We build automation cells for appliance plants and test laboratories and sell them from a catalogue. Customers use them to open and close washing machine doors through two shifts, or to move parts between machines that stand all round. We need a floor-mounted six-axis industrial robot arm at the centre of these cells. It works indoors behind a fence, in dust and splashed water. Our own cabinet drives it.

The wrist has to work between machines standing close together. If the control fails and one of the three main axes runs past its limit at full speed, the arm must come to rest without losing a major piece. Customers' fitters must be able to renew the grease of the main axes without taking the arm apart. They hoist the arm onto floor plates that we already supply.

| Need | Target or limit |
|---|---|
| Volume | 300 a year |
| Payload, gripper included | 20 kg, centred up to 100 mm ahead of the tool face and 50 mm off its axis |
| Reach, waist axis to wrist centre | 1.8 m nominal |
| Waist travel | ±180° |
| Speed | main axes at least 110°/s, wrist axes at least 300°/s |
| Repeatability | ±0.1 mm |
| Mass | at most 300 kg |
| Width of wrist | at most 280 mm |
| Protection | IP54 |
| Motor supply | 220 V class, three-phase |
| Floor plate | four M16 bolts on a 290 mm square |
| Tool face | ISO 9409-1-50-4-M6 |
| Works cost | at most 12,000 dollars |

# The design

**What 20 kg at full stretch asks**

I split the reach into 230 mm from waist to shoulder, 675 mm of upper arm, and a forearm 875 mm long that lies 170 mm above the elbow axis. Stretched, that gives 230 + 675 + √(875² + 170²) = 1,796 mm.

The tool face is 95 mm beyond the wrist centre and the load 100 mm further, so the payload's lever at the shoulder is 1.76 m: 20 × 9.81 × 1.76 = 345 N m. I estimate that the links add 685 N m, about 1,030 N m in all. The elbow sees about 390 N m. The payload puts up to 196 N × 0.20 m = 39 N m on the wrist's bend and on its roll, and 196 N × 0.05 m = 10 N m on the flange.

**One arm, on one side**

An upper arm forked at both ends would need a second bearing line at both joints. I use a one-sided arm instead, bolted to the output faces of two cycloidal reducers. These have their own main bearings, so each joint is one bought unit between two machined faces.

A balancing spring would relieve the shoulder, but isn't needed. A 15 N m motor through 141:1 at 80% gives 1,690 N m, which the reducer limits to 1,570 N m. Gravity takes 66% of that. The elbow has 6.37 N m × 121 × 0.8 = 617 N m, of which gravity takes 63%.

**Iron below, aluminium above**

A kilogram added at the elbow costs 9.81 × 0.675 = 6.6 N m at the shoulder. A kilogram in the pedestal costs nothing there. So pedestal and turret are ductile iron, which is stiff and cheap, and every large casting beyond the shoulder is A356 aluminium.

**A full turn, with cables through the middle**

A motor on the waist axis would block the way for the cables. I stand it 110 mm to one side. A 30-tooth pinion drives an 80-tooth gear on a hollow 45:1 reducer, 120:1 in all, and a fixed sleeve with a 45 mm bore lines the passage. The gears have 0.08 mm of backlash, but the reducer divides it: 0.08 / 80 / 45 × 1,796 = 0.04 mm at full reach. Putting the gears after the reducer would multiply that by 45.

The waist reducer also carries the tilting moment. At rest arm and load bring 1,030 N m plus about 119 kg × 9.81 × 0.23 m, or 1,300 N m, and the turret adds less than 250 N m, against a rating of 3,400 N m.

A fixed stop can't allow ±180°. A 20 mm finger against a 24 mm lug at 125 mm radius would lose about 10° at each end. So the finger is a dog that hangs on a pin. The lug swings it aside until its shoulder bears under the turret, 4.6° past either limit.

**A wrist that fits between machines**

A motor in line with the bend axis would be simplest. With the reducer's rear end 86 mm from the middle and a motor 130 mm long behind it, that side alone reaches 216 mm. With 120 mm on the other side, the wrist would be 336 mm wide.

Instead, both motors lie crosswise in the root of the fork, and a toothed belt runs under each cover. The wrist is then 2 × (93 + 0.5 + 27) = 241 mm wide. One belt drives the bend through an 80:1 strain wave unit. The other drives a cross shaft on the bend axis, a mitre gear pair and a 50:1 unit at the flange. Bending therefore also turns the flange's drive, which the controller must correct.

Forearm roll has its motor at the rear of the elbow, on the forearm's axis. All three wrist motors are the same 400 W type, and roll and bend share one reducer size. The cost aim decides that: three fitted sizes would add parts to buy and stock. The reducers limit roll and bend to 63 N m, and the flange to 33 N m.

**Stops that give way before the castings**

A rigid stop would pass the whole blow into the links. On shoulder and elbow, steel sleeves on the upper arm strike cast lugs. The shoulder's sleeve is 18 mm across with a 2 mm wall, a section of 100 mm². At about 300 MPa it folds at 30 kN. The drive's peak needs only 2,700 N m / 0.141 m = 19 kN, so the sleeve survives normal faults. Over 23 mm it takes 690 J, against an estimated 585 J from the falling, loaded arm with its drive cut, and up to 81 J more if it falls free from its limit to the stop. The elbow's thinner sleeve folds at about 19 kN. At the waist the dog's shank bends. Sleeves and dog are then replaced.

**Moving the cables**

Each axis has a power and an encoder cable. All rise through the waist. Those of the four outer axes cross shoulder and elbow in 34 mm conduits on the motors' side, away from the stops, and run inside the arm between them. At the roll joint the cables of the last two motors lie in a loose coil of 3.5 turns, so ±200° opens and closes the coil and does not twist the cables. A loose plastic spool keeps them off the turning shaft. Three heavy connectors at the rear of the pedestal take the leads from the cabinet.

**Made 300 a year**

Dies for pressure casting would have to be paid off over too few arms, so the links are sand cast with 1.2° of draft, cored, and machined only at seats and holes. The floor cover, hatch, connector plate, motor plates, stop dog and gaskets are laser cut and need no dies. Shafts, hubs and the tool flange are turned. The two waist gears are hobbed and case hardened. The cable spool is the one moulded piece. Motors, reducers, bearings, belts, mitre gears and connectors are bought.

**Building it and getting back in**

The waist reducer goes under the turret, and both go onto the pedestal. Then come the connector box, waist motor, shoulder drive, upper arm, elbow with its roll drive, forearm tube and wrist. The harness is drawn in before the covers close; its grommets are split.

Each main reducer has a grease inlet and vent on its motor's side and an outlet beyond the carrier, so new grease drives out the old. A hatch under the fork reaches the plugs of the two motors there. The arm hangs from two M10 hoist rings in the elbow's front posts.

**Against the brief**

- Volume: met by the choice of processes; nothing needs a large tool.
- Payload: met at rest on rated torque, with every axis below 70%. Acceleration with the full load, and the tilting loads on the bearings inside the other bought reducers, have to be worked out against the makers' ratings, then tested.
- Reach: met as a nominal size, 1,796 mm, and 4 mm short if read exactly.
- Waist: met, ±180°.
- Speed: met without load. The slowest main axis makes 127°/s against 110°/s and the slowest wrist axis 375°/s against 300°/s, at the motors' top speeds. With the full load it isn't shown: 110°/s takes the shoulder motor to 2,585 rpm, and it is rated at 2,500; 300°/s takes the roll and bend motors to 4,000 rpm, and they are rated at 3,000. The torque left there has to be read from the motors' curves. Holding these speeds with the full load is then to be tested.
- Repeatability: to be tested.
- Mass: to be confirmed. The links add up to about 271 kg on estimate, of the 300 kg allowed. Weigh the first arm.
- Wrist width: met, 241 mm of the 280 mm allowed.
- IP54: to be tested. Gaskets, lip seals and grommets are provided.
- Supply, floor plate and tool face: met, with 220 V three-phase motors, four holes for M16 bolts on a 2 × 145 = 290 mm square, and four M6 threads on a 50 mm circle.
- Regreasing: met, through ports on all three main axes.
- Two-shift duty: to be tested, moving cables and bearings above all.
- Hoisting: to be tested with the first arm. The two rings, of 450 kg each, share about 271 kg.
- Running past a limit: not met while a drive keeps pushing; with the drive cut, to be tested. A shoulder drive that kept pushing at its peak would add about 440 J, more than the sleeve has to spare. At the elbow 1,000 N m / 0.117 m × 11 mm adds 94 J to 155 J, and its sleeve takes 210 J. Before release, all three axes need an overtravel switch, independent of the control, that cuts the drive before a stop is struck. A gap of 1.5° between the shoulder's limit and its stop would last only 12 ms at 127°/s. So shoulder and elbow strike 4.5° past their limits and the waist's dog bears 4.6° past, which gives the cut at least 30 ms on each axis. A much wider gap would overload the sleeves: each degree of free fall adds 1,030 N m × π/180 = 18 J to the shoulder's blow. Over 4.5° that makes 585 + 81 = 666 J, of the 690 J that its sleeve takes. At the elbow, 390 N m adds 31 J to 155 J. The switches' seats, cams and leads still have to be worked out, and the cabinet's cutting time has to be settled with its builders. The model doesn't have the switches yet. The energy that the dog takes in bending still has to be worked out against that of the turning arm. The shoulder's folding sleeve also tilts the waist reducer with 30 kN × 0.141 m = 4,230 N m, above its rating of 3,400 N m. Unless its maker allows that for a moment, the waist needs a larger unit. The folding and bending forces are calculated, so samples of each lot of sleeves and dogs must be crushed or bent.
- Cost: not costed. Prices for all parts, machining and assembly have to be added up against the 12,000 dollars before release. Sand castings, laser-cut plates and the shared wrist drives serve it.

Two weak spots stay open. With the arm leant far back, a conduit can rest on the waist motor and the two conduits can brush. They need a new path or wear sleeves, which aren't in the model yet; also watch them during run-in. The root of the elbow's upper stop lug is hard to feed in the mould, so the first castings need to be sectioned or X-rayed there, and the mould given a chill or feeder if they show shrinkage.

design.py (build123d, millimetres) builds the pieces and their assembly, and ends with product, the parts list, where each made piece names the folder of its shop programs. Part 1 of 4:

FILE: design.py
"""Six-axis industrial robot arm: 20 kg payload, 1.8 m reach."""

import functools
import math
from typing import NamedTuple

from build123d import *


# ---------------------------------------------------------------- axes
J2_OUT = 230  # J1 to J2
J2_HIGH = 580  # floor to J2
ARM_L = 675  # J2 to J3
J4_OFF = 170  # J3 to the forearm's axis
FORE_L = 875  # J3 to the wrist centre, along the forearm
WRIST_L = 95  # wrist centre to the tool face
LEAN = 22.5
J2_RANGE, J3_RANGE = (-87 + LEAN, 152 + LEAN), (-162 - LEAN, 67 - LEAN)  # at -101 the arm would meet the turret's nose; its stop has folded before that
DRAFT = 1.2  # of the sand castings
SLOPE = math.tan(math.radians(DRAFT))

# ---------------------------------------------------------------- pedestal
FOOT_H = 22
FOOT_PLAN = [(0, 0), (14, 0.07), (26, 0.27), (34, 0.5), (39, 0.72), (42, 0.89), (45, 1)]  # direction, share of the way from side to corner
FLARE = [(22, 191, 244, 0), (62, 143, 180, 0.3), (102, 115, 137, 0.7), (142, 104, 111, 1), (182, 100.8, 101.6, 1), (230, 99.5, 99.5, 1), (278, 98.4, 98.4, 1)]  # height, half width, half diagonal, softness
PED_H = FLARE[-1][0]
NECK_EDGE = 8
ANCHOR_XY = 145
SCOOP_R = 55
DUCT_X, DUCT_W, DUCT_H = -195, 110, 140
J1_LUG_X, J1_LUG_W, J1_LUG_TOP, J1_LUG_LOW = 136, 24, 277, 236  # hard stop of J1
BOX_W, BOX_H, BOX_DEEP, BOX_Z = 148, 170, 51, 119  # connector box

# ---------------------------------------------------------------- turret
TURRET_LOW, TURRET_TOP = 348, 410
TURRET_R, TURRET_REAR_R = 145, 132
NOSE_X = -118
TURRET_SIDE, TURRET_BACK = -82, 30  # faces of the shoulder drum
DRUM_R = 150
RIB_T, RIB_FOOT_X, RISER_X, CHIN_X = 20, -28, 108, 132
RIB_EYE, RIB_EYE_D = (74, 459), 58
J2_PAD, J2_PAD_Y = 184, 75  # square boss of the shoulder motor
DRUM_BOSS_R, DRUM_BOSS_AT, DRUM_BOSS_Y = 137, 45, 42
EYE_AT, EYE_BOSS_R = (J2_OUT - 62, J2_HIGH + 147), 20  # seat of the upper lifting eye
DOG_PAD_X, DOG_PAD_W, DOG_PAD_Z = -146, 100, 388  # pad in which the stop dog of J1 hangs
J1_GAP, J1_BEARING = 110, 120  # the waist motor's distance from J1, and its direction
J1_MOTOR_AT = (J1_GAP * math.cos(math.radians(J1_BEARING)), J1_GAP * math.sin(math.radians(J1_BEARING)))
J1_PAD, J1_PAD_Z = 136, 421
DECK_Z, DECK_R, DECK_WALL, DECK_HOLE = 416, 31, 8, 44  # boss over the cable sleeve, which a grommet shuts
J2_LUG, J2_LUG_H = (129, 148, -80, -28), 24  # hard stop, one arc under the reducer: its radii and the directions of its ends

# ---------------------------------------------------------------- upper arm
ARM_FACE, ARM_IN, ARM_FLOOR = -106, -110, -126  # seats, inner face, pocket floors
ARM_OUT = (-192, -213)  # outer face, at the shoulder and at the elbow
ARM_R = (111, 92)  # at the shoulder and at the elbow
ARM_PAD_R = (100, 84)
ARM_POCKET_R = (97, 79)
ARM_EDGE, ARM_WALL = 30, 10
ARM_RIB_Z, ARM_RIB = ARM_L - 87, (10, 14)  # across the floor, under the elbow's pocket: thickness, height
ARM_ENDS = [[(100, -196), (0, -180), (-115, -147)], [(ARM_L - 100, -211), (ARM_L, -196), (ARM_L + 98, -168)]]  # arcs that slope its ends

# ---------------------------------------------------------------- elbow, about J3
ELBOW_SIDE, ELBOW_BACK, ELBOW_R = -85, 40, 128
NECK_X = (-86, 104)
BARREL_X, BARREL_R = -89, 84
RING_X, RING_R = (108, 170), 92
POST_X, POST_Y, POST_R, POST_Z = (-63, 97), 60, 10, J4_OFF + 93
TOP_PAD_X, TOP_PAD, TOP_PAD_Z = 35, (86, 60), J4_OFF + 88
J3_PAD_Y, J3_PAD_R = 45, 68
J3_LUGS, J3_LUG_H = [(104, 125, -24, -6), (133, 153, 84, 101)], 21  # hard stops; the upper one stands further out, where the other's striker passes it
CAP_X, CAP_R, CAP_RIM_R, CAP_FLANGE = -156, 66, 87, 11
ENTRY_X, ENTRY_Y, ENTRY_Z, ENTRY_R, ENTRY_WALL = -12, 88, J4_OFF - 20, 31, 14  # boss where the cables enter the barrel

# ---------------------------------------------------------------- forearm and wrist, about the wrist centre
HUB_X = (171, 183)  # flange of the roll hub, from J3
FORK_X = -252  # the fork's rear face
TUBE_L = FORE_L + FORK_X - HUB_X[1]
TUBE_R = 46
DOME = [(92, 12), (87, 26), (70, 43), (55, 56), (48, 68), (TUBE_R, 84)]  # radius, distance from the root
TRUMPET = [(TUBE_R, TUBE_L - 42), (49, TUBE_L - 26), (58, TUBE_L - 16), (68, TUBE_L - 8)]
FORK_R, FORK_Y, FORK_ROUND_X = 70, 93, -160
FORK_HUB = [(-252, 69), (-225, 72), (-205, 74), (-170, 71), (-135, 58)]  # its swelling hub: x, radius
GAP_Y, GAP_EDGE, HUB_BLEND = 53, 10, 12
GAP_ROOT = [(0, -66), (22, -73), (75, -104)]  # height, root of the gap
GASKET_T = 0.5
COVER_H, COVER_EDGE = 27, 22
KEYHOLE = (-140, 35, -10, 22, 2)  # recess in the cover: large eye and its radius, small eye and its radius, depth
HATCH_X, HATCH_Z, HATCH, HATCH_LAND = -162, -76, (100, 128), 12  # under the fork, over the plugs of its motors
TILT_R, TILT_Y = 47, 48
TILT_BOSS_X, TILT_BOSS_Z, TILT_BOSS_R = 22, -52, 12  # of the grease plug
SNOUT_R, SNOUT_X = 50, 83
FLANGE_D, FLANGE_X = 100, (84, 89)


# ================================================================ features
PITCH = {3: 0.5, 4: 0.7, 5: 0.8, 6: 1, 8: 1.25, 10: 1.5, 12: 1.75, 14: 2}  # ISO metric, coarse
CLEAR = {3: 3.4, 4: 4.5, 5: 5.5, 6: 6.6, 8: 9, 10: 11, 12: 13.5, 14: 15.5}  # ISO 273, medium
SINK = {4: 8, 5: 10, 6: 11, 8: 14.5, 10: 17.5, 12: 20, 14: 24}  # counterbores for ISO 4762
WASHER = {6: (6.4, 12, 1.6), 8: (8.4, 16, 1.6), 10: (10.5, 20, 2), 12: (13, 24, 2.5), 14: (15, 28, 2.5)}  # ISO 7089, 300 HV: bore, outside, thickness
TAP_DRILL = {(3, 0.5): 2.5, (4, 0.7): 3.3, (5, 0.8): 4.2, (6, 1): 5, (8, 1.25): 6.8, (8, 1): 7, (10, 1.5): 8.5, (10, 1): 9, (12, 1.75): 10.2, (14, 2): 12}
KEY = {10: (3, 1.8, 1.4), 12: (4, 2.5, 1.8), 14: (5, 3, 2.3), 19: (6, 3.5, 2.8), 22: (6, 3.5, 2.8)}  # DIN 6885, by shaft: width, depth in the shaft, depth in the hub
POINT = 0.5 / math.tan(math.radians(59))  # length of a drill's point, per diameter
LEAD = 0.6  # lead-in chamfer
SPOT = 1.5  # depth of a spot face in a casting
PLAY, WIDE_PLAY = 0.02, 0.05  # off the radius of a spigot, up to 100 across; larger seats are beyond the boring head, and are milled wider
PILOT_PLAY = 0.05  # on the diameter of a milled seat for a bought unit's h7 pilot
RUN = 0.05  # between the moving parts of a bought unit
UP = (Align.CENTER, Align.CENTER, Align.MIN)


class Holes(NamedTuple):
    """A pattern of holes in a face whose normal points out of the metal."""

    name: str
    face: Plane
    spots: list
    d: float  # of the hole, or of the thread
    deep: float
    kind: str = "drill"  # drill, ream or tap
    through: bool = True
    sink: tuple = None  # counterbore or spot face that stands on the face: diameter, height
    fine: float = None  # a fine pitch
    drilled: float = None  # depth of the drill, where it goes on into a room, or a jig reams to the floor

    @property
    def pitch(self):
        return self.fine or PITCH[self.d]

    @property
    def drill(self):
        """The drill's diameter, and the depth to which that diameter goes."""
        if self.kind == "tap":
            return TAP_DRILL[self.d, self.pitch], self.drilled or self.deep + (0 if self.through else 3 * self.pitch)
        if self.kind == "ream":
            return round(self.d - (0.2 if self.d < 13 else 0.5), 1), self.drilled or self.deep + (0 if self.through else 2)
        return self.d, self.deep

    def places(self):
        return [self.face.location * Location(spot) for spot in self.spots]

    def from_behind(self):
        """The same through holes, seen from their other end."""
        return self._replace(face=Plane(self.face.from_local_coords((0, 0, -self.deep)), x_dir=self.face.x_dir, z_dir=-self.face.z_dir), spots=flip(self.spots), sink=None)

    def threads(self):
        ends = [[list(self.face.from_local_coords((*spot, -z))) for z in (0, self.deep)] for spot in self.spots]
        return [{"male": False, "d": self.d, "pitch": self.pitch, "from": a, "to": b} for a, b in ends if self.kind == "tap"]

    def solids(self):
        core, down = self.drill
        profile = [(0, self.sink[1]), (self.sink[0] / 2, self.sink[1]), (self.sink[0] / 2, 0), (self.d / 2, 0)] if self.sink else [(0, 1), (self.d / 2, 1)]
        if self.through:
            profile += [(self.d / 2, -self.deep - 0.5), (0, -self.deep - 0.5)]
        else:
            profile += [(self.d / 2, -self.deep)] + ([(core / 2, -self.deep), (core / 2, -down)] if core < self.d else []) + [(0, -down - POINT * core)]
        hole = revolved(profile)
        return [place * hole for place in self.places()]


def tapped(name, face, spots, size, deep, **more):
    return Holes(name, face, spots, size, deep, "tap", **{"through": False, **more})


def cleared(name, face, spots, size, grip, sunk=0):
    """Screw holes; the heads bear on the face."""
    return Holes(name, face, spots, CLEAR[size], grip, sink=(SINK[size], sunk) if sunk else None)


class Seat(NamedTuple):
    """A stepped bore that is cut into a cored hole; each step has a lead-in."""

    name: str
    face: Plane
    steps: list  # diameter, depth from the face
    cored: float  # diameter as cast
    over: float = 1  # metal above the face

    def solids(self):
        profile, top = [(0, self.over)], 0
        for k, (d, deep) in enumerate(self.steps):
            if k == 0 and self.over > 1:  # a recess in a cast face
                profile += [(d / 2, self.over)]
            else:
                profile += [(d / 2 + LEAD, self.over)] * (k == 0) + [(d / 2 + LEAD, -top), (d / 2, -top - LEAD)]
            profile += [(d / 2, -deep)]
            top = deep
        return [revolved(profile + [(0, -top)], self.face)]


def cut(*features):
    """Takes holes and seats out of the part that is being built."""
    add([solid for feature in features for solid in feature.solids()], mode=Mode.SUBTRACT)


def corners(profile):
    """A turned outline; a third number chamfers that corner."""
    out = []
    for k, (r, z, *size) in enumerate(profile):
        ends = (profile[k - 1], profile[(k + 1) % len(profile)]) if size else ()
        out += [(r + (a - r) * size[0] / math.dist((a, b), (r, z)), z + (b - z) * size[0] / math.dist((a, b), (r, z))) for a, b, *_ in ends] or [(r, z)]
    return out


def ring(radius, count, first=0, centre=(0, 0)):
    return [polar(radius, first + 360 * k / count, centre) for k in range(count)]


def grid(half_x, half_y, centre=(0, 0)):
    return [(centre[0] + i * half_x, centre[1] + j * half_y) for i, j in ((1, 1), (-1, 1), (-1, -1), (1, -1))]


def flip(spots):
    """The same spots on a face that looks the other way."""
    return [(u, -v) for u, v in spots]


def keyway(bore, low, high):
    """A hub's keyway, toward +x."""
    wide, _, deep = KEY[bore]
    with BuildPart() as slot:
        with Locations(((bore / 2 + deep) / 2, 0, low)):
            Box(bore / 2 + deep, wide, high - low, align=UP)
    return slot.part


def key_face(shaft, z):
    """The floor of a shaft's keyseat, toward +x."""
    return Plane((shaft / 2 - KEY[shaft][1], 0, z), x_dir=(0, 0, 1), z_dir=(1, 0, 0))


def key_body(shaft, long, face=Plane.XY):
    """A parallel key DIN 6885 A, or the seat that it lies in."""
    with BuildPart() as key:
        with BuildSketch(face):
            SlotOverall(long, KEY[shaft][0])
        extrude(amount=KEY[shaft][0])
    return key.part


def revolved(profile, plane=Plane.XY):
    """A body of revolution about the plane's normal, from (radius, height) corners."""
    with BuildPart() as body:
        with BuildSketch(Plane(plane.origin, x_dir=plane.x_dir, z_dir=-plane.y_dir)):
            Polygon(*profile, align=None)
        revolve(axis=Axis(plane.origin, plane.z_dir))
    return body.part


def across(y, x=0, z=0):
    """A plane square to J2, with the normal toward +y."""
    return Plane((x, y, z), x_dir=(1, 0, 0), z_dir=(0, 1, 0))


def side(y, x=0, z=0):
    """A plane square to J2, with the normal toward -y: its axes are x and z."""
    return Plane((x, y, z), x_dir=(1, 0, 0), z_dir=(0, -1, 0))


def ahead(x, z=0):
    """A plane square to the forearm, with the normal toward +x: its axes are y and z."""
    return Plane((x, 0, z), x_dir=(0, 1, 0), z_dir=(1, 0, 0))


def astern(x, z=0):
    """The same, with the normal toward -x."""
    return Plane((x, 0, z), x_dir=(0, -1, 0), z_dir=(-1, 0, 0))


def above(z, x=0, y=0):
    return Plane((x, y, z), x_dir=(1, 0, 0), z_dir=(0, 0, 1))


def below(z, x=0, y=0):
    return Plane((x, y, z), x_dir=(1, 0, 0), z_dir=(0, 0, -1))


def polar(radius, angle, centre=(0, 0)):
    return centre[0] + radius * math.cos(math.radians(angle)), centre[1] + radius * math.sin(math.radians(angle))


# ================================================================ motors
class Servo(NamedTuple):
    """An AC servo motor with brake and absolute encoder. Its flange lies on z = 0, its shaft points down, its sockets toward +y."""

    title: str
    frame: float
    notch: float  # flutes over the flange screws
    flange: float
    stator: float  # end of the stator housing
    brake: float  # end of the brake housing
    cap: tuple  # encoder cover: radius, end
    pilot: tuple  # diameter, height
    circle: float
    screw: int
    shaft: tuple  # diameter, length
    socket: tuple  # across, along, high
    sockets: tuple  # where the power and the encoder socket lie
    grams: tuple  # stator, rotor, brake, encoder

    @property
    def spots(self):
        return ring(self.circle / 2, 4, 45)


# The waist motor's flange is the lid of J1's grease room, so it is bought with its maker's oil seal on the shaft
WAIST_MOTOR = Servo("AC servo motor 130 frame, 220 V, 2 kW, 6.4 N m, 3000 rpm, 24 V brake, absolute encoder, with oil seal", 130, 26, 12, 112, 156, (48, 180), (110, 6), 145, 8, (22, 55), (36, 32, 24), (80, 136), (5200, 2300, 1700, 300))
SHOULDER_MOTOR = Servo("AC servo motor 130 frame, 220 V, 3.8 kW, 15 N m, 2500 rpm, 3000 at most, 24 V brake, absolute encoder", 130, 26, 12, 215, 275, (48, 287), (110, 6), 145, 8, (22, 55), (36, 32, 24), (130, 245), (9200, 4000, 2200, 300))
ELBOW_MOTOR = Servo("AC servo motor 100 frame, 220 V, 2 kW, 6.37 N m, 3000 rpm, 24 V brake, absolute encoder", 100, 21, 12, 155, 195, (40, 215), (95, 3), 115, 8, (19, 38), (28, 24, 16), (110, 175), (3900, 1700, 1000, 200))
WRIST_MOTOR = Servo("AC servo motor 60 frame, 220 V, 400 W, 1.27 N m, 3000 rpm, 5000 at most, 24 V brake, absolute encoder", 60, 12, 7, 72, 104, (29, 130), (50, 3), 70, 5, (14, 30), (22, 16, 12), (59, 116), (950, 380, 370, 100))


# ================================================================ reducers
class Cycloidal(NamedTuple):
    """A two-stage cycloidal reducer with its own main bearings. Sizes along its axis are those of the joint."""

    title: str
    case: list  # outside of the case, from its low end
    bore: float  # radius on which the carrier runs
    carrier: tuple  # its two ends
    inside: list  # the carrier's bore, from its high end
    shaft: list  # the input
    groove: tuple  # O-ring in the flange: face, bore, cord, side of the face on which the groove lies
    ways: float  # radius of the grease ways through the carrier
    grams: tuple  # case, carrier, input


J1_FOOT, J1_SEAT, J1_GEAR_Z = 274, 352, 366  # faces of the carrier, the case and the input
J1_PILOTS = (160, 184)  # of the carrier and of the case
J1_INPUT_D, SLEEVE_D = 80, 50
J1_UNIT = Cycloidal("cycloidal reducer, hollow, 224 x 92, 45 to 1, 700 N m, roller main bearings for a tilting moment of 3400 N m, bore 52", [(96, 281), (96, 313), (112, 313), (112, J1_SEAT), (J1_PILOTS[1] / 2, J1_SEAT), (J1_PILOTS[1] / 2, J1_SEAT + 8, LEAD)], J1_PILOTS[0] / 2, (J1_FOOT, J1_SEAT + 6),
                    [(40 + RUN, J1_SEAT + 6), (40 + RUN, 330 + RUN), (44 + RUN, 330 + RUN), (44 + RUN, 320 - RUN), (40 + RUN, 320 - RUN), (40 + RUN, 299), (26, 299), (26, J1_FOOT)],
                    [(27, 300), (40, 300), (40, 320), (44, 320), (44, 330), (J1_INPUT_D / 2, 330), (J1_INPUT_D / 2, J1_GEAR_Z + 2, LEAD), (27, J1_GEAR_Z + 2)], (J1_SEAT, 188, 2, -1), 47.5, (7600, 8600, 1300))
J2_SEAT, J2_RIM, J2_PILOT, J2_RIM_D = 74, 96, 220, 264  # toward the arm
J2_UNIT = Cycloidal("cycloidal reducer, 264 x 78, 141 to 1, 1570 N m", [(104, 28), (104, J2_SEAT - 13), (J2_PILOT / 2, J2_SEAT - 13, LEAD), (J2_PILOT / 2, J2_SEAT), (J2_RIM_D / 2, J2_SEAT), (J2_RIM_D / 2, J2_RIM, 1)], 95, (28, -ARM_FACE),
                    [(0, -ARM_FACE), (0, 71), (15 + RUN, 71), (15 + RUN, 50 + RUN), (18 + RUN, 50 + RUN), (18 + RUN, 40 - RUN), (15 + RUN, 40 - RUN), (15 + RUN, 28)],
                    [(0, -18), (11, -18), (11, -66, LEAD), (20, -66, 1), (20, -8), (15, 0), (15, 40), (18, 40), (18, 50), (15, 50), (15, 70), (0, 70)], (J2_SEAT, 222, 2, 1), 21.5, (7800, 13400, 800))
J3_SEAT, J3_RIM, J3_PILOT, J3_RIM_D = 83, 104, 176, 214
J3_UNIT = Cycloidal("cycloidal reducer, 214 x 72, 121 to 1, 780 N m", [(83, 34), (83, J3_SEAT - 13), (J3_PILOT / 2, J3_SEAT - 13, LEAD), (J3_PILOT / 2, J3_SEAT), (J3_RIM_D / 2, J3_SEAT), (J3_RIM_D / 2, J3_RIM, 1)], 76, (34, -ARM_FACE),
                    [(0, -ARM_FACE), (0, 73), (11 + RUN, 73), (11 + RUN, 54 + RUN), (14 + RUN, 54 + RUN), (14 + RUN, 46 - RUN), (11 + RUN, 46 - RUN), (11 + RUN, 34)],
                    [(0, -5), (9.5, -5), (9.5, -38, LEAD), (15, -38, 1), (15, 5), (11, 11), (11, 46), (14, 46), (14, 54), (11, 54), (11, 72), (0, 72)], (J3_SEAT, 180, 2, 1), 21.5, (4200, 7400, 400))


class Wave(NamedTuple):
    """A strain wave unit with a crossed roller output and a keyed input on its own bearings. The output face is z = 0."""

    title: str
    case: list  # outside, from the output end
    out_r: float
    cup_r: float
    hub: tuple  # input: radius, bore, rear end
    flange: tuple  # face under the screw heads, seat, radius of the screws, their count
    output: tuple  # radius of its threads, their size, their depth
    grams: tuple  # case, output, wave generator


WAVE_PILOT = 24
WAVE_25 = Wave("strain wave reducer unit 25, 80 to 1, 63 N m, crossed roller output", [(47, -2, LEAD), (47, -26), (56, -26), (56, -35), (35, -35), (35, -38, LEAD)], 36, 31, (13, 14, -38), (-26, -35, 51.5, 12), (21, 6, 10), (950, 420, 180))
WAVE_20 = Wave("strain wave reducer unit 20, 50 to 1, 33 N m, crossed roller output", [(34.5, -2), (34.5, -7), (45, -7), (45, -16), (35, -16), (35, -40, LEAD)], 29, 25, (11, 12, -42), (-7, -16, 40, 8), (25, 4, 10), (560, 280, 120))
J1_RATIO, J2_RATIO, J3_RATIO, WAVE_RATIO, J6_RATIO = 45, 141, 121, 80, 50


def wave_ring(wave):
    return ring(wave.flange[2], wave.flange[3], 180 / wave.flange[3])


def output_ring(wave):
    return ring(wave.output[0], 8, 22.5)


def earth_tap(face, spot):
    return tapped("earth screw", face, [spot], 5, 8, sink=(12, 3))


PORT = dict(fine=1, sink=(16, 3))  # DIN 908 M10 x 1
O_RING_GROOVE = (2.8, 1.6)  # width and depth, for a cord of 2
GROMMET_D = 46


def grommet_seat(face, wall):
    return Seat("harness grommet", face, [(GROMMET_D + 12, SPOT), (GROMMET_D, wall + 1)], 40, 2)


# ================================================================ pedestal and connector box
PED_CEILING = 250
PED_ROOM = [(138, 0), (134, 36), (104, 76), (91, 122), (87, 180), (85, PED_CEILING - 8), (77, PED_CEILING), (22, PED_CEILING), (22, PED_H)]
DUCT_WAY, DUCT_Z = (68, 80), 85
SLEEVE_RIM, SLEEVE_O_RING = (60, 4), (104, 2)
GALLERY_D, OUTLET_X, OUTLET_Z = 102, -42, 261  # the old grease of J1 gathers under the carrier, and leaves at the back of the neck
BOX_WALL, BOX_FLOOR, BOX_BOSS, BOX_POST_Z = 5, 7, 10, 15
BOX_SCREWS = grid(45, 34, (0, DUCT_Z + 3 - BOX_Z))
PLATE_T, PLATE_SCREWS = 6.35, grid(BOX_W / 2 - 8, BOX_H / 2 - 8)
SOCKET_STEP = 56  # three connectors, one above another
SOCKET_AT = [(0, k * SOCKET_STEP) for k in (1, 0, -1)]
SOCKET_FOOT, SOCKET_CUT, SOCKET_HOLES = (93, 43), (66, 35), (83, 32)  # bulkhead housing, size 10B
BOARD, BOARD_T, BOARD_AT, BOARD_SPAN, STANDOFF_H = (30, 116), 1.6, (-52, 0), 106, 10
BOARD_PLUG, PLUG_PITCH = (BOARD_AT[0], 38), 2.5
CELL_AT, CELL_HOLES = (0, 12), [(6, -2.75), (-6, -49.23)]  # plus pin of the AA holder, and its fixing holes from there
BOARD_SCREWS = [(BOARD_AT[0], k * BOARD_SPAN / 2) for k in (1, -1)]

J1_CARRIER_SCREWS = cleared("J1 carrier screws", below(PED_CEILING + 2), ring(62, 12, 15), 10, J1_FOOT - PED_CEILING - 2, 5)
PED_SEAT = Seat("J1 carrier, grease gallery and cable sleeve", above(PED_H), [(J1_PILOTS[0] + PILOT_PLAY, PED_H - J1_FOOT), (SLEEVE_O_RING[0] + 5, PED_H - J1_FOOT + 1.5), (GALLERY_D, PED_H - J1_FOOT + SLEEVE_RIM[1]), (SLEEVE_D, PED_H - PED_CEILING + 1)], 44)
PED_GREASE_WAY = Holes("grease way", above(J1_FOOT - SLEEVE_RIM[1]), [(OUTLET_X, 0)], CLEAR[10], J1_FOOT - SLEEVE_RIM[1] - OUTLET_Z, through=False)
PED_OUTLET = tapped("J1 grease outlet", astern(-97, OUTLET_Z), [(0, 0)], 10, 10, drilled=60, **PORT)
PED_DRAIN = tapped("drain", astern(DUCT_X, 16), [(0, 0)], 10, 10, drilled=62, fine=1)
WAIST_CLIP_AT = 65  # direction of the clip that parts the service loop from the length that J1 twists
PED_CLIP_TAP = tapped("harness clip", below(66), [polar(121, -WAIST_CLIP_AT)], 6, 12, sink=(28, 58))
PED_ANCHORS = Holes("anchor holes for M16", above(FOOT_H), grid(ANCHOR_XY, ANCHOR_XY), 18, FOOT_H, sink=(34, 3))
PED_DOWELS = Holes("floor dowels", below(0), [(0, 165), (0, -165)], 12, 14, "ream", False)
FLOOR_COVER_D, FLOOR_COVER_T, FLOOR_COVER_DEEP, FLOOR_COVER_RING = 308, 3.04, 9, ring(147, 16, 11.25)
PED_COVER_SEAT = Seat("floor cover", below(0), [(FLOOR_COVER_D + 2, FLOOR_COVER_DEEP)], 2 * PED_ROOM[0][0] - 3)
PED_COVER_TAPS = tapped("floor cover", below(FLOOR_COVER_DEEP), FLOOR_COVER_RING, 5, 11)
FLOOR_COVER_HOLES = cleared("cover screws", above(FLOOR_COVER_T), FLOOR_COVER_RING, 5, FLOOR_COVER_T)
PED_BOX_TAPS = tapped("connector box", astern(DUCT_X, BOX_Z), BOX_SCREWS, 6, 12)

BOX_FIXING = cleared("duct screws", above(BOX_FLOOR - SPOT), BOX_SCREWS, 6, BOX_FLOOR - SPOT, 3)
BOX_BOARD_TAPS = tapped("board standoffs", above(BOX_POST_Z), BOARD_SCREWS, 3, 6, sink=(8, 3))
BOX_EARTH_TAP = earth_tap(above(BOX_POST_Z), (52, 30))
BOX_RIM_TAPS = tapped("connector plate", above(BOX_DEEP), PLATE_SCREWS, 5, 11)
PLATE_HOLES = cleared("plate screws", above(PLATE_T), PLATE_SCREWS, 5, PLATE_T)
PLATE_TAPS = tapped("connector housings", above(PLATE_T), [s for at in SOCKET_AT for s in grid(SOCKET_HOLES[0] / 2, SOCKET_HOLES[1] / 2, at)], 4, PLATE_T, through=True)

# ================================================================ waist and shoulder
MODULE, PINION_TEETH, WHEEL_TEETH, GEAR_FACE, BACKLASH = 2, 30, 80, 20, 0.04
PINION_L, PINION_HUB = 34, 40
J1_CHAMBER_R, J1_CHAMBER_Z = 89, 392
J1_CASE_RING = ring(104, 16, 123.75)[1:-1]  # none under the pinion, and none in line with the dog's pin
J1_CASE_SCREWS = cleared("J1 case screws", below(J1_SEAT - 24), flip(J1_CASE_RING), 8, 24, 16)
J1_GEAR_RING = ring(33.5, 6, 30)
GEAR_SCREWS = cleared("centre gear screws", above(GEAR_FACE), J1_GEAR_RING, 5, GEAR_FACE - 2)
GEAR_PROFILE = corners([(27, 2, LEAD), (J1_INPUT_D / 2, 2), (J1_INPUT_D / 2, 0, LEAD), (MODULE * (WHEEL_TEETH + 2) / 2, 0, LEAD), (MODULE * (WHEEL_TEETH + 2) / 2, GEAR_FACE, LEAD), (27, GEAR_FACE, LEAD)])
PINION_PROFILE = corners([(11, 0, LEAD), (MODULE * (PINION_TEETH + 2) / 2, 0, LEAD), (MODULE * (PINION_TEETH + 2) / 2, GEAR_FACE + 1, LEAD), (PINION_HUB / 2, GEAR_FACE + 1), (PINION_HUB / 2, PINION_L, LEAD), (11, PINION_L, LEAD)])
PINION_SET = tapped("set screw on the key", Plane((PINION_HUB / 2, 0, PINION_L - 6.5), x_dir=(0, 0, 1), z_dir=(1, 0, 0)), [(0, 0)], 5, 7, through=True)
SLEEVE_LOW, SLEEVE_L, SLEEVE_BORE, SLEEVE_PRESS = PED_CEILING, 153, 45, 0.035  # the press is on the radius
SLEEVE_STEP, SLEEVE_SHANK = J1_FOOT - SLEEVE_RIM[1] - SLEEVE_LOW, 51
SLEEVE_TRACK = (SLEEVE_L - 14, SLEEVE_L - 3)  # each lip seal's track is induction hardened and plunge ground, free of lead, to DIN 3760
SLEEVE_NOSE = [(SLEEVE_SHANK / 2, SLEEVE_TRACK[0] - 2), *((SLEEVE_D / 2, z) for z in SLEEVE_TRACK), (SLEEVE_D / 2 - 1, SLEEVE_L)]
SLEEVE_PROFILE = corners([(SLEEVE_BORE / 2, 0, LEAD), (SLEEVE_D / 2 + SLEEVE_PRESS, 0, LEAD), (SLEEVE_D / 2 + SLEEVE_PRESS, SLEEVE_STEP), (SLEEVE_RIM[0] / 2, SLEEVE_STEP), (SLEEVE_RIM[0] / 2, SLEEVE_STEP + SLEEVE_RIM[1]), (SLEEVE_SHANK / 2, SLEEVE_STEP + SLEEVE_RIM[1]),
                          *SLEEVE_NOSE, (SLEEVE_BORE / 2, SLEEVE_L, LEAD)])
J1_SEAL, J2_SEAL, J3_SEAL, J4_SEAL = (SLEEVE_D, 72, 8), (40, 62, 7), (30, 47, 7), (150, 170, 10)  # DIN 3760: shaft, bore, width
J2_SEAL_DEEP, J3_SEAL_DEEP = 18, 16

TURRET_J1_SEAT = Seat("J1 case", below(TURRET_LOW), [(226, J1_SEAT - TURRET_LOW), (J1_PILOTS[1] + PILOT_PLAY, 13)], 2 * J1_CHAMBER_R)
TURRET_SEAL_SEAT = Seat("J1 lip seal and deck grommet", below(J1_CHAMBER_Z),
                        [(J1_SEAL[1] + 8, 1.5), (J1_SEAL[1], 1.5 + J1_SEAL[2]), (SLEEVE_D + 6, DECK_Z - DECK_WALL - J1_CHAMBER_Z), (DECK_HOLE, DECK_Z + 1 - J1_CHAMBER_Z)], DECK_HOLE - 6, 2)
TURRET_J1_TAPS = tapped("J1 case", below(J1_SEAT), flip(J1_CASE_RING), 8, 18)
TURRET_J1_MOTOR = Seat("waist motor", above(J1_PAD_Z, *J1_MOTOR_AT), [(WAIST_MOTOR.pilot[0] + PILOT_PLAY, 7)], 74)
TURRET_J1_MOTOR_TAPS = tapped("waist motor", TURRET_J1_MOTOR.face, WAIST_MOTOR.spots, 8, 15)
# Each cycloidal reducer has an inlet and a vent on its motor's side. The vent is shut once the room is full, and the grease then leaves through the carrier.
TURRET_J1_PORTS = tapped("J1 grease inlet and vent", above(TURRET_TOP - 2), [(48, 36), (-12, -47)], 10, 10, drilled=18, **PORT)
# Two eyes DIN 580 M12 hoist the bare turret onto the pedestal; the whole robot hangs from the posts of the elbow.
TURRET_EYE_TAP = tapped("rear lifting eye", above(TURRET_TOP), [(-108, -5)], 12, 23)
TURRET_TOP_EYE_TAP = tapped("upper lifting eye", above(EYE_AT[1]), [(EYE_AT[0], 0)], 12, 23)
TURRET_NOSE_TAPS = tapped("user's hose bracket", side(-TURRET_R), grid(45, 15.5, (-56, 377)), 6, 12)
TURRET_J2_SEAT = Seat("J2 case", side(TURRET_SIDE, J2_OUT, J2_HIGH), [(J2_RIM_D + 1, -TURRET_SIDE - J2_SEAT), (J2_PILOT + PILOT_PLAY, -TURRET_SIDE - J2_SEAT + 14)], J2_PILOT - 6, J2_LUG_H + 2)
J2_CASE_RING = ring(120, 16)
TURRET_J2_TAPS = tapped("J2 case", side(-J2_SEAT, J2_OUT, J2_HIGH), J2_CASE_RING, 10, 22)
J2_CASE_SCREWS = cleared("J2 case screws", above(J2_RIM), J2_CASE_RING, 10, J2_RIM - J2_SEAT)
TURRET_GAUGE_TAP = tapped("dial gauge's post", TURRET_J2_SEAT.face, [polar(142, -11)], 6, 9)
TURRET_J2_MOTOR = Seat("shoulder motor and lip seal", across(J2_PAD_Y, J2_OUT, J2_HIGH), [(SHOULDER_MOTOR.pilot[0] + PILOT_PLAY, 7), (J2_SEAL[1], J2_SEAL_DEEP)], 52)
TURRET_J2_MOTOR_TAPS = tapped("shoulder motor", TURRET_J2_MOTOR.face, SHOULDER_MOTOR.spots, 8, 15)
TURRET_J2_PORTS = tapped("J2 grease inlet and vent", TURRET_J2_MOTOR.face, ring(78, 2, 90), 10, 10, drilled=68, fine=1)
TURRET_CLIP_TAPS = tapped("harness clips", across(TURRET_BACK - SPOT, J2_OUT, J2_HIGH), [(-120, -55), (-120, 50)], 6, 14, sink=(50, 3))
RISER_POCKET = [(122, 412), (147, 412), (147, 378), (222, 422), (176, 448), (122, 500)]
J2_ROOM = [(J2_PILOT / 2 - 3, TURRET_SIDE), (J2_PILOT / 2 - 3, -6), (96, 6), (70, 14), (68, 40), (60, 48), (26, 48), (26, J2_PAD_Y)]


# ================================================================ upper arm
def clusters(first, outer, middle, inner):
    """Three clusters of five screws: the large ones, then the small ones."""
    turns = [first + 120 * k for k in range(3)]
    return [polar(outer, t + a) for t in turns for a in (-30, 30)], [polar(r, t + a) for t in turns for r, a in ((middle, 0), (inner, -20), (inner, 20))]


ARM_GRIP = 12
J2_CLUSTERS, J3_CLUSTERS = clusters(-112.5, 80, 76, 52), clusters(147.5, 65, 59, 43)
ARM_SCREWS = [Holes(name, side(ARM_FACE - ARM_GRIP, 0, z), spots, CLEAR[size], ARM_GRIP, sink=(WASHER[size][1] + 1, 9)) for name, z, spots, size in
              (("J2 carrier, large", 0, J2_CLUSTERS[0], 14), ("J2 carrier, small", 0, J2_CLUSTERS[1], 12), ("J3 carrier, large", ARM_L, J3_CLUSTERS[0], 12), ("J3 carrier, small", ARM_L, J3_CLUSTERS[1], 10))]
ARM_PILOT, ARM_DOWELS = 56, [polar(60, 67.5), polar(46, 87.5)]
ARM_SEATS = [Seat("pilot of the carrier", across(ARM_FACE, 0, z), [(ARM_PILOT, 5)], 0) for z in (0, ARM_L)]
ARM_DOWEL_HOLES = Holes("dowels", across(ARM_FACE), flip([ARM_DOWELS[0], (ARM_DOWELS[1][0], ARM_DOWELS[1][1] + ARM_L)]), 8, ARM_FACE - ARM_FLOOR, "ream")
# The pilot alone centres each carrier. Its dowel only clocks it: the mouth of the dowel's hole is a slot that points at the pilot
ARM_SLOT_L, ARM_SLOT_W, ARM_SLOT_DEEP = 10, ARM_DOWEL_HOLES.d + 2 * PLAY, 12
ARM_SLOTS = [Plane((x, ARM_FACE, z + up), x_dir=(x, 0, up), z_dir=(0, 1, 0)) for z, (x, up) in zip((0, ARM_L), ARM_DOWELS)]
ARM_OUTLETS = tapped("grease outlets, which also take jack screws", side(ARM_FLOOR), ring(18, 2) + ring(18, 2, 30, (0, ARM_L)), 8, ARM_FACE - ARM_FLOOR - 5, through=True, fine=1)  # DIN 906 M8 x 1
PILOT_GALLERY, PILOT_O_RING = 50, (60, 2)  # the hollow of a carrier's pilot leads its grease to the outlets
ARM_USER_TAPS = [tapped("user's hose clamps", side(ARM_OUT[0] + (ARM_OUT[1] - ARM_OUT[0]) * z / ARM_L), [(-32, z), (32, z)], 5, ARM_WALL + 0.5, through=True) for z in (262, 355, 448)]
ARM_WAY_X = 50  # toward the front edge: with the arm leant right back, the ways stay above the waist motor, so the roll motor can't trap a conduit against it
ARM_WAYS = [(ARM_WAY_X, 200), (ARM_WAY_X, 285)]  # where the harness enters and leaves: outside the sweep of the turret, and 393 from J3, round which the roll motor sweeps 351
ARM_WAY_SEATS = [grommet_seat(across(ARM_IN, *spot), ARM_IN - ARM_FLOOR) for spot in ARM_WAYS]

# ================================================================ elbow and roll drive
J3_CASE_RING = ring(97, 16)
J3_CASE_SCREWS = cleared("J3 case screws", above(J3_RIM - 7), J3_CASE_RING, 6, J3_RIM - 7 - J3_SEAT, 8)
ELBOW_J3_SEAT = Seat("J3 case", side(ELBOW_SIDE), [(J3_RIM_D + 1, -ELBOW_SIDE - J3_SEAT), (J3_PILOT + PILOT_PLAY, -ELBOW_SIDE - J3_SEAT + 14)], J3_PILOT - 6, J3_LUG_H + 2)
ELBOW_J3_TAPS = tapped("J3 case", side(-J3_SEAT), J3_CASE_RING, 6, 14)
ELBOW_J3_MOTOR = Seat("elbow motor and lip seal", across(J3_PAD_Y), [(ELBOW_MOTOR.pilot[0], 4), (J3_SEAL[1], J3_SEAL_DEEP)], 38)
ELBOW_J3_MOTOR_TAPS = tapped("elbow motor", ELBOW_J3_MOTOR.face, ELBOW_MOTOR.spots, 8, 15)
ELBOW_J3_PORTS = tapped("J3 grease inlet and vent", ELBOW_J3_MOTOR.face, [polar(59, 0), polar(59, 90)], 10, 10, drilled=28, fine=1)
J3_ROOM = [(J3_PILOT / 2 - 3, ELBOW_SIDE), (J3_PILOT / 2 - 3, -10), (66, 10), (62, 20), (19, 20), (19, J3_PAD_Y)]
ROLLER = (80, 165, 22)  # crossed roller bearing: bore, outside, width
ROLLER_X, ROLLER_PITCH, ROLLER_SINK = 128, 124, 5.4
ROLLER_INNER, ROLLER_OUTER = ring(48.5, 10), ring(74, 10)
J4_SEAL_X = ROLLER_X + ROLLER[2] + 2
BARREL_ROOM = [(63, BARREL_X), (63, -68), (73, -56), (73, 92), (67, 104), (67, ROLLER_X + 3), (79.5, ROLLER_X + 3), (79.5, RING_X[1])]
ELBOW_ROLLER_SEAT = Seat("roll bearing and lip seal", ahead(RING_X[1], J4_OFF), [(J4_SEAL[1], RING_X[1] - J4_SEAL_X), (ROLLER[1] + 2 * WIDE_PLAY, RING_X[1] - ROLLER_X)], 134)
ELBOW_ROLLER_TAPS = tapped("roll bearing", ahead(ROLLER_X, J4_OFF), ROLLER_OUTER, 5, 11)
ELBOW_ROLLER_PORT = tapped("grease port of the roll bearing", across(RING_R, ROLLER_X + ROLLER[2] / 2, J4_OFF), [(0, 0)], 8, RING_R - ROLLER[1] / 2, through=True, fine=1)  # DIN 906 M8 x 1
CAP_PILOT, CAP_RING, CAP_WALL = 134, ring(75, 8, 22.5), 14
ELBOW_CAP_SEAT = Seat("rear cap", astern(BARREL_X - 1, J4_OFF), [(2 * CAP_RIM_R + 2, 1), (CAP_PILOT, 7)], 2 * BARREL_ROOM[0][0], 14)
ELBOW_CAP_TAPS = tapped("rear cap", astern(BARREL_X, J4_OFF), CAP_RING, 6, 13)
ELBOW_ENTRY = Seat("harness grommet", across(ENTRY_Y, ENTRY_X, ENTRY_Z), [(GROMMET_D, ENTRY_WALL + 2)], 40)
ELBOW_CLIP_TAP = tapped("harness clip", across(ELBOW_BACK), [(-76, -42)], 6, 12)
# The robot is hoisted by two swivel hoist rings, M10 and 450 kg each, in the front posts; they are taken out for work. In the transport pose, J2 -32 and J3 +67 degrees
# from zero, its centre of mass lies over the foot and 700 below the rings, and the slings rise clear of every link.
ELBOW_POST_TAPS = tapped("posts", above(POST_Z), [(x, y) for x in POST_X for y in (-POST_Y, POST_Y)], 10, 22)
ELBOW_PAD_TAPS = tapped("valve pad", above(TOP_PAD_Z), [(TOP_PAD_X + x, y) for x in (-36, 0, 36) for y in (-24, 24)], 5, 9)
ELBOW_SIDE_TAPS = tapped("user's hose clamps", side(ELBOW_SIDE), [(-62, 132), (80, 132)], 5, 10)
ELBOW_GAUGE_TAP = tapped("dial gauge's post", side(ELBOW_SIDE), [polar(115, 118)], 6, 9)

CAP_L = BARREL_X - CAP_X  # the cap's motor face is z = 0
CAP_PROFILE = corners([(WRIST_MOTOR.pilot[0] / 2, 0, LEAD), (CAP_R, 0, 2), (CAP_R, CAP_L - CAP_FLANGE), (CAP_RIM_R, CAP_L - CAP_FLANGE, 1), (CAP_RIM_R, CAP_L, 1), (CAP_PILOT / 2 - WIDE_PLAY, CAP_L), (CAP_PILOT / 2 - WIDE_PLAY, CAP_L + 5, LEAD),
                       (58, CAP_L + 5, LEAD), (58, CAP_WALL), (35, CAP_WALL, LEAD), (35, CAP_WALL - 4), (WRIST_MOTOR.pilot[0] / 2, CAP_WALL - 4)])
CAP_SCREWS = cleared("cap screws", below(CAP_L - 5), CAP_RING, 6, 5, 7)
CAP_MOTOR_TAPS = tapped("roll motor", below(0), WRIST_MOTOR.spots, 5, CAP_WALL, through=True)
CAP_WAVE_TAPS = tapped("J4 unit", above(CAP_WALL), wave_ring(WAVE_25), 4, 8.5)
J4_OUT_X = CAP_X + CAP_WALL - WAVE_25.flange[1]  # output face of the J4 unit
ROLL_BAR, ROLL_D, ROLL_KEY = 25.4, 22, 22  # the roll shaft's bar, its ends and their keys
# Friction carries J4's torque, without play: the shaft is shrunk into the hub, and the hubs of a bellows clamp it and the coupling's stub. The keys clock them.
# The roll bearing alone locates the forearm. The bellows takes up 0.1 of warmth with 8 N, and the offset of the two seats.
ROLL_PRESS, ROLL_HUB_L = 0.02, 32  # on the radius; 380 N m
BELLOWS_D, BELLOWS_L, BELLOWS_HUB = 82, 78, 27.5
CLAMP_L, CLAMP_SLIT, CLAMP_SEAT = 22, 2, 10  # the slit ring of each hub
CLAMP_SCREWS = cleared("clamp screws", ahead(CLAMP_SEAT), [(-27, z) for z in (CLAMP_L / 2, BELLOWS_L - CLAMP_L / 2)], 10, CLAMP_SEAT, 30)  # a key reaches the front one through the cable entry
CLAMP_TAPS = tapped("clamp screws", ahead(-CLAMP_SLIT / 2), CLAMP_SCREWS.spots, 10, 34, through=True)
COUPLING_H, COUPLING_T = 19, 12  # its flange, and the grip of its screws
COUPLING_L = COUPLING_H + BELLOWS_HUB
COUPLING_PROFILE = corners([(0, 4), (WAVE_PILOT / 2, 4), (WAVE_PILOT / 2, 0, LEAD), (31, 0, LEAD), (31, COUPLING_H, LEAD), (ROLL_D / 2 - PLAY / 2, COUPLING_H), (ROLL_D / 2 - PLAY / 2, COUPLING_L, LEAD), (0, COUPLING_L)])

COUPLING_SCREWS = cleared("J4 output screws", above(COUPLING_T), output_ring(WAVE_25), 6, COUPLING_T, COUPLING_H - COUPLING_T + 1)
COUPLING_KEYS = [(ROLL_D, COUPLING_L - 13, ROLL_KEY)]  # shaft, middle, length
BELLOWS_X = J4_OUT_X + COUPLING_H
HUB_BACK, HUB_FACE, HUB_PILOT = ROLLER_X + 12, ROLLER_X + ROLLER[2], 116  # the hub's sizes count from J3
HUB_TRACK = (HUB_FACE + 1, HUB_X[0])
HUB_PROFILE = corners([(ROLL_D / 2, HUB_BACK, LEAD), (ROLLER[0] / 2 - PLAY, HUB_BACK, LEAD), (ROLLER[0] / 2 - PLAY, HUB_FACE), (57, HUB_FACE), (57, HUB_TRACK[0]), (J4_SEAL[0] / 2, HUB_TRACK[0], 1.5), (J4_SEAL[0] / 2, HUB_TRACK[1]),
                       (RING_R, HUB_X[0], LEAD), (RING_R, HUB_X[1], LEAD), (HUB_PILOT / 2 - WIDE_PLAY, HUB_X[1]), (HUB_PILOT / 2 - WIDE_PLAY, HUB_X[1] + 4, LEAD), (ROLL_D / 2, HUB_X[1] + 4, LEAD)])
HUB_SCREWS = cleared("roll bearing screws", above(HUB_FACE + 20), ROLLER_INNER, 5, 20, 18)
HUB_WAY_R, HUB_WAY_D = 27, 21  # a motor's plug passes
HUB_WAYS = Holes("ways for the cables and the user's hoses", above(HUB_X[1] + 4), ring(HUB_WAY_R, 2, 45), HUB_WAY_D, HUB_X[1] + 4 - HUB_BACK)
ROOT_RING, ROOT_DOWEL = ring(80, 10), [(0, -68)]
HUB_TAPS = tapped("forearm", above(HUB_X[1]), ROOT_RING, 8, HUB_X[1] - HUB_X[0], through=True)
HUB_DOWEL = Holes("dowel", above(HUB_X[1]), ROOT_DOWEL, 6, 8, "ream", False)
ROLL_X = BELLOWS_X + BELLOWS_L - BELLOWS_HUB  # rear end of the roll shaft
ROLL_L = HUB_BACK + ROLL_HUB_L - ROLL_X
ROLL_PROFILE = corners([(0, 0), (ROLL_D / 2 - PLAY / 2, 0, LEAD), (ROLL_D / 2 - PLAY / 2, BELLOWS_HUB + 2), (ROLL_BAR / 2, BELLOWS_HUB + 2), (ROLL_BAR / 2, ROLL_L - ROLL_HUB_L), (ROLL_D / 2 + ROLL_PRESS, ROLL_L - ROLL_HUB_L), (ROLL_D / 2 + ROLL_PRESS, ROLL_L, LEAD), (0, ROLL_L)])
ROLL_KEYS = [(ROLL_D, 13, ROLL_KEY), (ROLL_D, ROLL_L - ROLL_HUB_L / 2, ROLL_KEY)]
# A loose plastic spool covers all that turns in the barrel: a bell that rides on the bellows' front hub, a drum for the cables' coil, and a nose on the shaft
SHEATH = [(41.5, BELLOWS_X, BELLOWS_X + BELLOWS_L - 1), (30, 6, 84), (13, 104, HUB_BACK - 0.5)]  # each one's least radius inside, and its ends from J3
SHEATH_WALL, SHEATH_DRAFT, SHEATH_WINDOW = 2, 0.7, 12  # the last is the hole for the key
SHEATH_INSIDE = [(r + (front - z) * math.tan(math.radians(SHEATH_DRAFT)), z) for r, rear, front in SHEATH for z in (rear, front)]

# ================================================================ forearm tube
FORK_PILOT, FORK_RING, FORK_DOWEL = 82, ring(60, 8, 22.5), [(0, -56)]  # a driver of 25 passes along the tube
TUBE_ROOM = [(HUB_PILOT / 2 - 3, 0), (HUB_PILOT / 2 - 3, 26), (42, 52), (38, 76), (38, TUBE_L - 30), (35, TUBE_L - 10), (35, TUBE_L + 4)]
TUBE_SEAT = Seat("roll hub", below(0), [(HUB_PILOT, 5)], HUB_PILOT - 6)
# Each flange shades the other's screws: cores form their pockets, and their seats are back spot-faced through the holes, which are wide for the cutter
SMALL_WASHER = {6: (6.4, 11, 1.6), 8: (8.4, 15, 1.6)}  # ISO 7092, 300 HV, captive
TUBE_ROOT_SCREWS = Holes("root screws", above(23), ROOT_RING, 10, 23, sink=(16, 2 * SPOT))
TUBE_END_SCREWS = Holes("fork screws", below(TUBE_L - 9), FORK_RING, 7.5, 9, sink=(11.4, 2 * SPOT))
TUBE_POCKETS = [(TUBE_ROOT_SCREWS, 19, 22), (TUBE_END_SCREWS, 15, 14)]  # width, length
TUBE_DOWELS = [Holes("dowel to the hub", below(0), flip(ROOT_DOWEL), 6, 9, "ream", False), Holes("dowel to the fork", above(TUBE_L), FORK_DOWEL, 5, 5, "ream", False)]

# ================================================================ wrist
FORK_FLOOR, FORK_POCKET_R, FORK_ROOM_Y = 74, 57, 62
FORK_POCKET_X = FORK_ROUND_X - 3  # the rear motor plate has its slots' whole travel
PULLEY_TEETH, BELT_PITCH, BELT_W = 24, 5, 9  # HTD 5M
BELT_TEETH = (70, 96)  # of J5 and of J6
J5_MOTOR_X, J6_MOTOR_X = (-(n - PULLEY_TEETH) * BELT_PITCH / 2 for n in BELT_TEETH)
BELT_Y, PULLEY_HUB_L, PULLEY_L = 96.5, 7, 20
MOTOR_PLATE_T, MOTOR_PLATE_SLOTS, SLOT_L = 6.35, grid(9.5, 46, ((J5_MOTOR_X - J6_MOTOR_X) / 2, 0)), 4
MOTOR_PLATE = [(-30, -30), (2, -30), (12, -53), (53, -53), (53, 53), (12, 53), (2, 30), (-30, 30)]
MOTOR_PLATE_R = 6
MOTOR_PLATE_TAPS = tapped("motor", above(MOTOR_PLATE_T), WRIST_MOTOR.spots, 5, MOTOR_PLATE_T, through=True)
PLATE_SPOTS = [(J6_MOTOR_X + u, v) for u, v in MOTOR_PLATE_SLOTS]
COVER_RING_R = 63.5
COVER_SPOTS = [(x, k * COVER_RING_R) for x in (-108, -33) for k in (1, -1)] + [polar(COVER_RING_R, a) for a in (45, -45)] + [polar(COVER_RING_R, a, (FORK_ROUND_X, 0)) for a in (120, -120)]
COVER_GRIP, COVER_ROOM_H = 10, 20
COVER_SCREWS = cleared("cover screws", above(COVER_GRIP), COVER_SPOTS, 4, COVER_GRIP)
COVER_NOTCHES = [Location((x, y), math.degrees(math.atan2(y, x - min(max(x, FORK_ROUND_X), 0)))) for x, y in COVER_SPOTS]  # they open outward
FORK_FACES = (side(-FORK_Y), across(FORK_Y))
FORK_FLOORS = (side(-FORK_FLOOR), across(FORK_FLOOR))
FORK_COVER_TAPS = [tapped("cover", face, COVER_SPOTS, 4, 11) for face in FORK_FACES]
FORK_PLATE_TAPS = [tapped("motor plate", face, PLATE_SPOTS, 5, FORK_FLOOR - FORK_ROOM_Y, through=True) for face in FORK_FLOORS]
TILT_BEARING = (80, 100, 10)  # 61816; the trunnion's screws lie inside it, so both come out together
GEAR_BEARING, CROSS_BEARING = (17, 35, 10), (15, 32, 9)  # 6003 and 6002; the first passes over the seal's track without touching it
J6_SEAL, J6_SEAL_Y = (16, 30, 7), 61  # keeps the mitre gears' grease from the belt
FORK_BORES = [Seat(name, face, [(d, FORK_FLOOR - GAP_Y + 1)], d - 6) for name, face, d in zip(("tilt bearing", "J5 unit"), FORK_FLOORS, (TILT_BEARING[1], 2 * WAVE_25.case[0][0]))]
FORK_WAVE_TAPS = tapped("J5 unit", FORK_FLOORS[1], wave_ring(WAVE_25), 4, 9)
FORK_SEAT = Seat("forearm tube", astern(FORK_X), [(FORK_PILOT, 5)], FORK_PILOT - 8)
FORK_TUBE_TAPS = tapped("forearm tube", FORK_SEAT.face, FORK_RING, 6, 13)
FORK_DOWEL_HOLE = Holes("dowel", FORK_SEAT.face, FORK_DOWEL, 5, 8, "ream", False)
FORK_PORT = tapped("user's air outlet", above(FORK_R - 2), [(-131, -35)], 10, 10, through=True, fine=1, sink=(18, 6))
HATCH_T, HATCH_WAY = 1.9, tuple(size - 2 * HATCH_LAND for size in HATCH)
HATCH_SPOTS = [(hand * (HATCH[0] - HATCH_LAND) / 2, k * HATCH_WAY[1] / 2) for hand in (1, -1) for k in (1, 0, -1)]
FORK_HATCH_TAPS = tapped("hatch", below(HATCH_Z, HATCH_X), HATCH_SPOTS, 4, 10)
HATCH_HOLES = cleared("hatch screws", above(HATCH_T), HATCH_SPOTS, 4, HATCH_T)

TILT_ROOM_R, TILT_ROOM_Y, TRUNNION_PILOT, TRUNNION_RING = 27.5, 34, 60, ring(34.5, 6, 30)
J6_OUT_X = 78  # output face of the J6 unit
TILT_TRUNNION_SEAT = Seat("trunnion", side(-TILT_Y), [(TRUNNION_PILOT, 7)], 2 * TILT_ROOM_R)
TILT_TRUNNION_TAPS = tapped("trunnion", TILT_TRUNNION_SEAT.face, TRUNNION_RING, 4, 12)
TILT_J5_SEAT = Seat("J5 output", across(TILT_Y), [(WAVE_PILOT, 4)], 0)
TILT_J5_SCREWS = cleared("J5 output screws", side(TILT_ROOM_Y + 2), output_ring(WAVE_25), 6, TILT_Y - TILT_ROOM_Y - 2, 4)
TILT_J6_SEAT = Seat("J6 unit", ahead(SNOUT_X), [(91, SNOUT_X - J6_OUT_X - WAVE_20.flange[1]), (70, SNOUT_X - J6_OUT_X + 41)], 46)
TILT_J6_TAPS = tapped("J6 unit", ahead(J6_OUT_X + WAVE_20.flange[1]), wave_ring(WAVE_20), 4, 9)
TILT_PORT = tapped("J6 grease inlet", below(TILT_BOSS_Z + SPOT), [(TILT_BOSS_X, 0)], 10, 10, drilled=30, **PORT)
TILT_VENT = tapped("J6 grease outlet and vent", above(44), [(30, 0)], 8, 11, drilled=23, fine=1)  # DIN 906 M8 x 1
TILT_POCKETS = [Holes("pocket for the fitting fixture's pin", face, [(48, 0)], 4, 5, "ream", False, (12, 6)) for face in (side(-45), across(45))]

TRUNNION_Y, TILT_BEARING_Y, GEAR_BEARING_Y, CROSS_BEARING_Y = 78, 59, 43, 68  # the trunnion's and shafts' sizes count from the wrist centre
CLIP_80, CLIP_15 = (76.5, 2.5, 2.65), (14.3, 1, 1.1)  # DIN 471: groove, ring's thickness, groove's width
TRUNNION_GROOVE, CROSS_GROOVE = TILT_BEARING_Y + TILT_BEARING[2], CROSS_BEARING_Y + CROSS_BEARING[2]
CROSS_TRACK = (GEAR_BEARING_Y + GEAR_BEARING[2], J6_SEAL_Y + 1)
TRUNNION_PROFILE = corners([(GEAR_BEARING[1] / 2, TILT_Y - 6, LEAD), (TRUNNION_PILOT / 2 - PLAY, TILT_Y - 6, LEAD), (TRUNNION_PILOT / 2 - PLAY, TILT_Y), (42, TILT_Y, 0.3), (42, TILT_BEARING_Y, 0.3), (40.005, TILT_BEARING_Y), (40.005, TRUNNION_Y, LEAD),
                            (16, TRUNNION_Y, LEAD), (16, CROSS_BEARING_Y), (14.5, CROSS_BEARING_Y), (14.5, CROSS_BEARING_Y - 2), (12, CROSS_BEARING_Y - 2), (12, J6_SEAL_Y), (J6_SEAL[1] / 2, J6_SEAL_Y),
                            (J6_SEAL[1] / 2, CROSS_TRACK[0], LEAD), (GEAR_BEARING[1] / 2, CROSS_TRACK[0])])
TRUNNION_SCREWS = cleared("trunnion screws", above(TRUNNION_Y), TRUNNION_RING, 4, TRUNNION_Y - TILT_Y)
MITRE_MODULE, MITRE_TEETH, MITRE_BACK, MITRE_BORE = 1.5, 20, 28, 10
PULLEY_Y = BELT_Y - (PULLEY_L - PULLEY_HUB_L) / 2  # inner face of the driven pulleys
CROSS_SEATS = [(8.505, GEAR_BEARING_Y), (8.505, CROSS_TRACK[0] - 0.5), (J6_SEAL[0] / 2, CROSS_TRACK[0]), (J6_SEAL[0] / 2, CROSS_TRACK[1]), (7.505, CROSS_TRACK[1] + 2), (7.505, PULLEY_Y)]  # a cone leads the lip onto its track
CROSS_PROFILE = corners([(0, 14), (5 - PLAY / 2, 14, 0.4), (5 - PLAY / 2, MITRE_BACK), (10, MITRE_BACK), (10, GEAR_BEARING_Y), *CROSS_SEATS, (7 - PLAY / 2, PULLEY_Y), (7 - PLAY / 2, PULLEY_Y + PULLEY_L, 0.4), (0, PULLEY_Y + PULLEY_L)])
CROSS_KEYS = [(10, 21, 10), (14, PULLEY_Y + 10, 16)]
J5_HUB_Y = TILT_Y - WAVE_25.hub[2]
J5_SHAFT_PROFILE = corners([(0, J5_HUB_Y - 21), (7 - PLAY, J5_HUB_Y - 21, 0.4), (7 - PLAY, J5_HUB_Y), (9.5, J5_HUB_Y), (9.5, PULLEY_Y), (7 - PLAY / 2, PULLEY_Y), (7 - PLAY / 2, PULLEY_Y + PULLEY_L, 0.4), (0, PULLEY_Y + PULLEY_L)])
J5_SHAFT_KEYS = [(14, J5_HUB_Y - 10.5, 16), (14, PULLEY_Y + 10, 16)]
J6_HUB_X = J6_OUT_X + WAVE_20.hub[2]
J6_SHAFT_PROFILE = corners([(0, 14), (5 - PLAY / 2, 14, 0.4), (5 - PLAY / 2, MITRE_BACK), (7.5, MITRE_BACK), (7.5, J6_HUB_X), (6 - PLAY, J6_HUB_X), (6 - PLAY, J6_HUB_X + 22, 0.4), (0, J6_HUB_X + 22)])
J6_SHAFT_KEYS = [(10, 21, 10), (12, J6_HUB_X + 11, 16)]

# The tool face is ISO 9409-1-50-4-M6: rim 63 h8, recess 31.5 H7, four M6 and a pin hole 6 H7 on a circle of 50.
FLANGE_PROFILE = corners([(0, J6_OUT_X + 4), (WAVE_PILOT / 2, J6_OUT_X + 4), (WAVE_PILOT / 2, J6_OUT_X, LEAD), (31, J6_OUT_X, LEAD), (31, FLANGE_X[0]), (FLANGE_D / 2, FLANGE_X[0], LEAD), (FLANGE_D / 2, FLANGE_X[1], LEAD),
                          (31.5 - PLAY / 2, FLANGE_X[1]), (31.5 - PLAY / 2, WRIST_L, LEAD), (15.75, WRIST_L, LEAD), (15.75, WRIST_L - 6), (0, WRIST_L - 6)])
FLANGE_SCREWS = cleared("J6 output screws", above(J6_OUT_X + 8), output_ring(WAVE_20), 4, 8, 10)
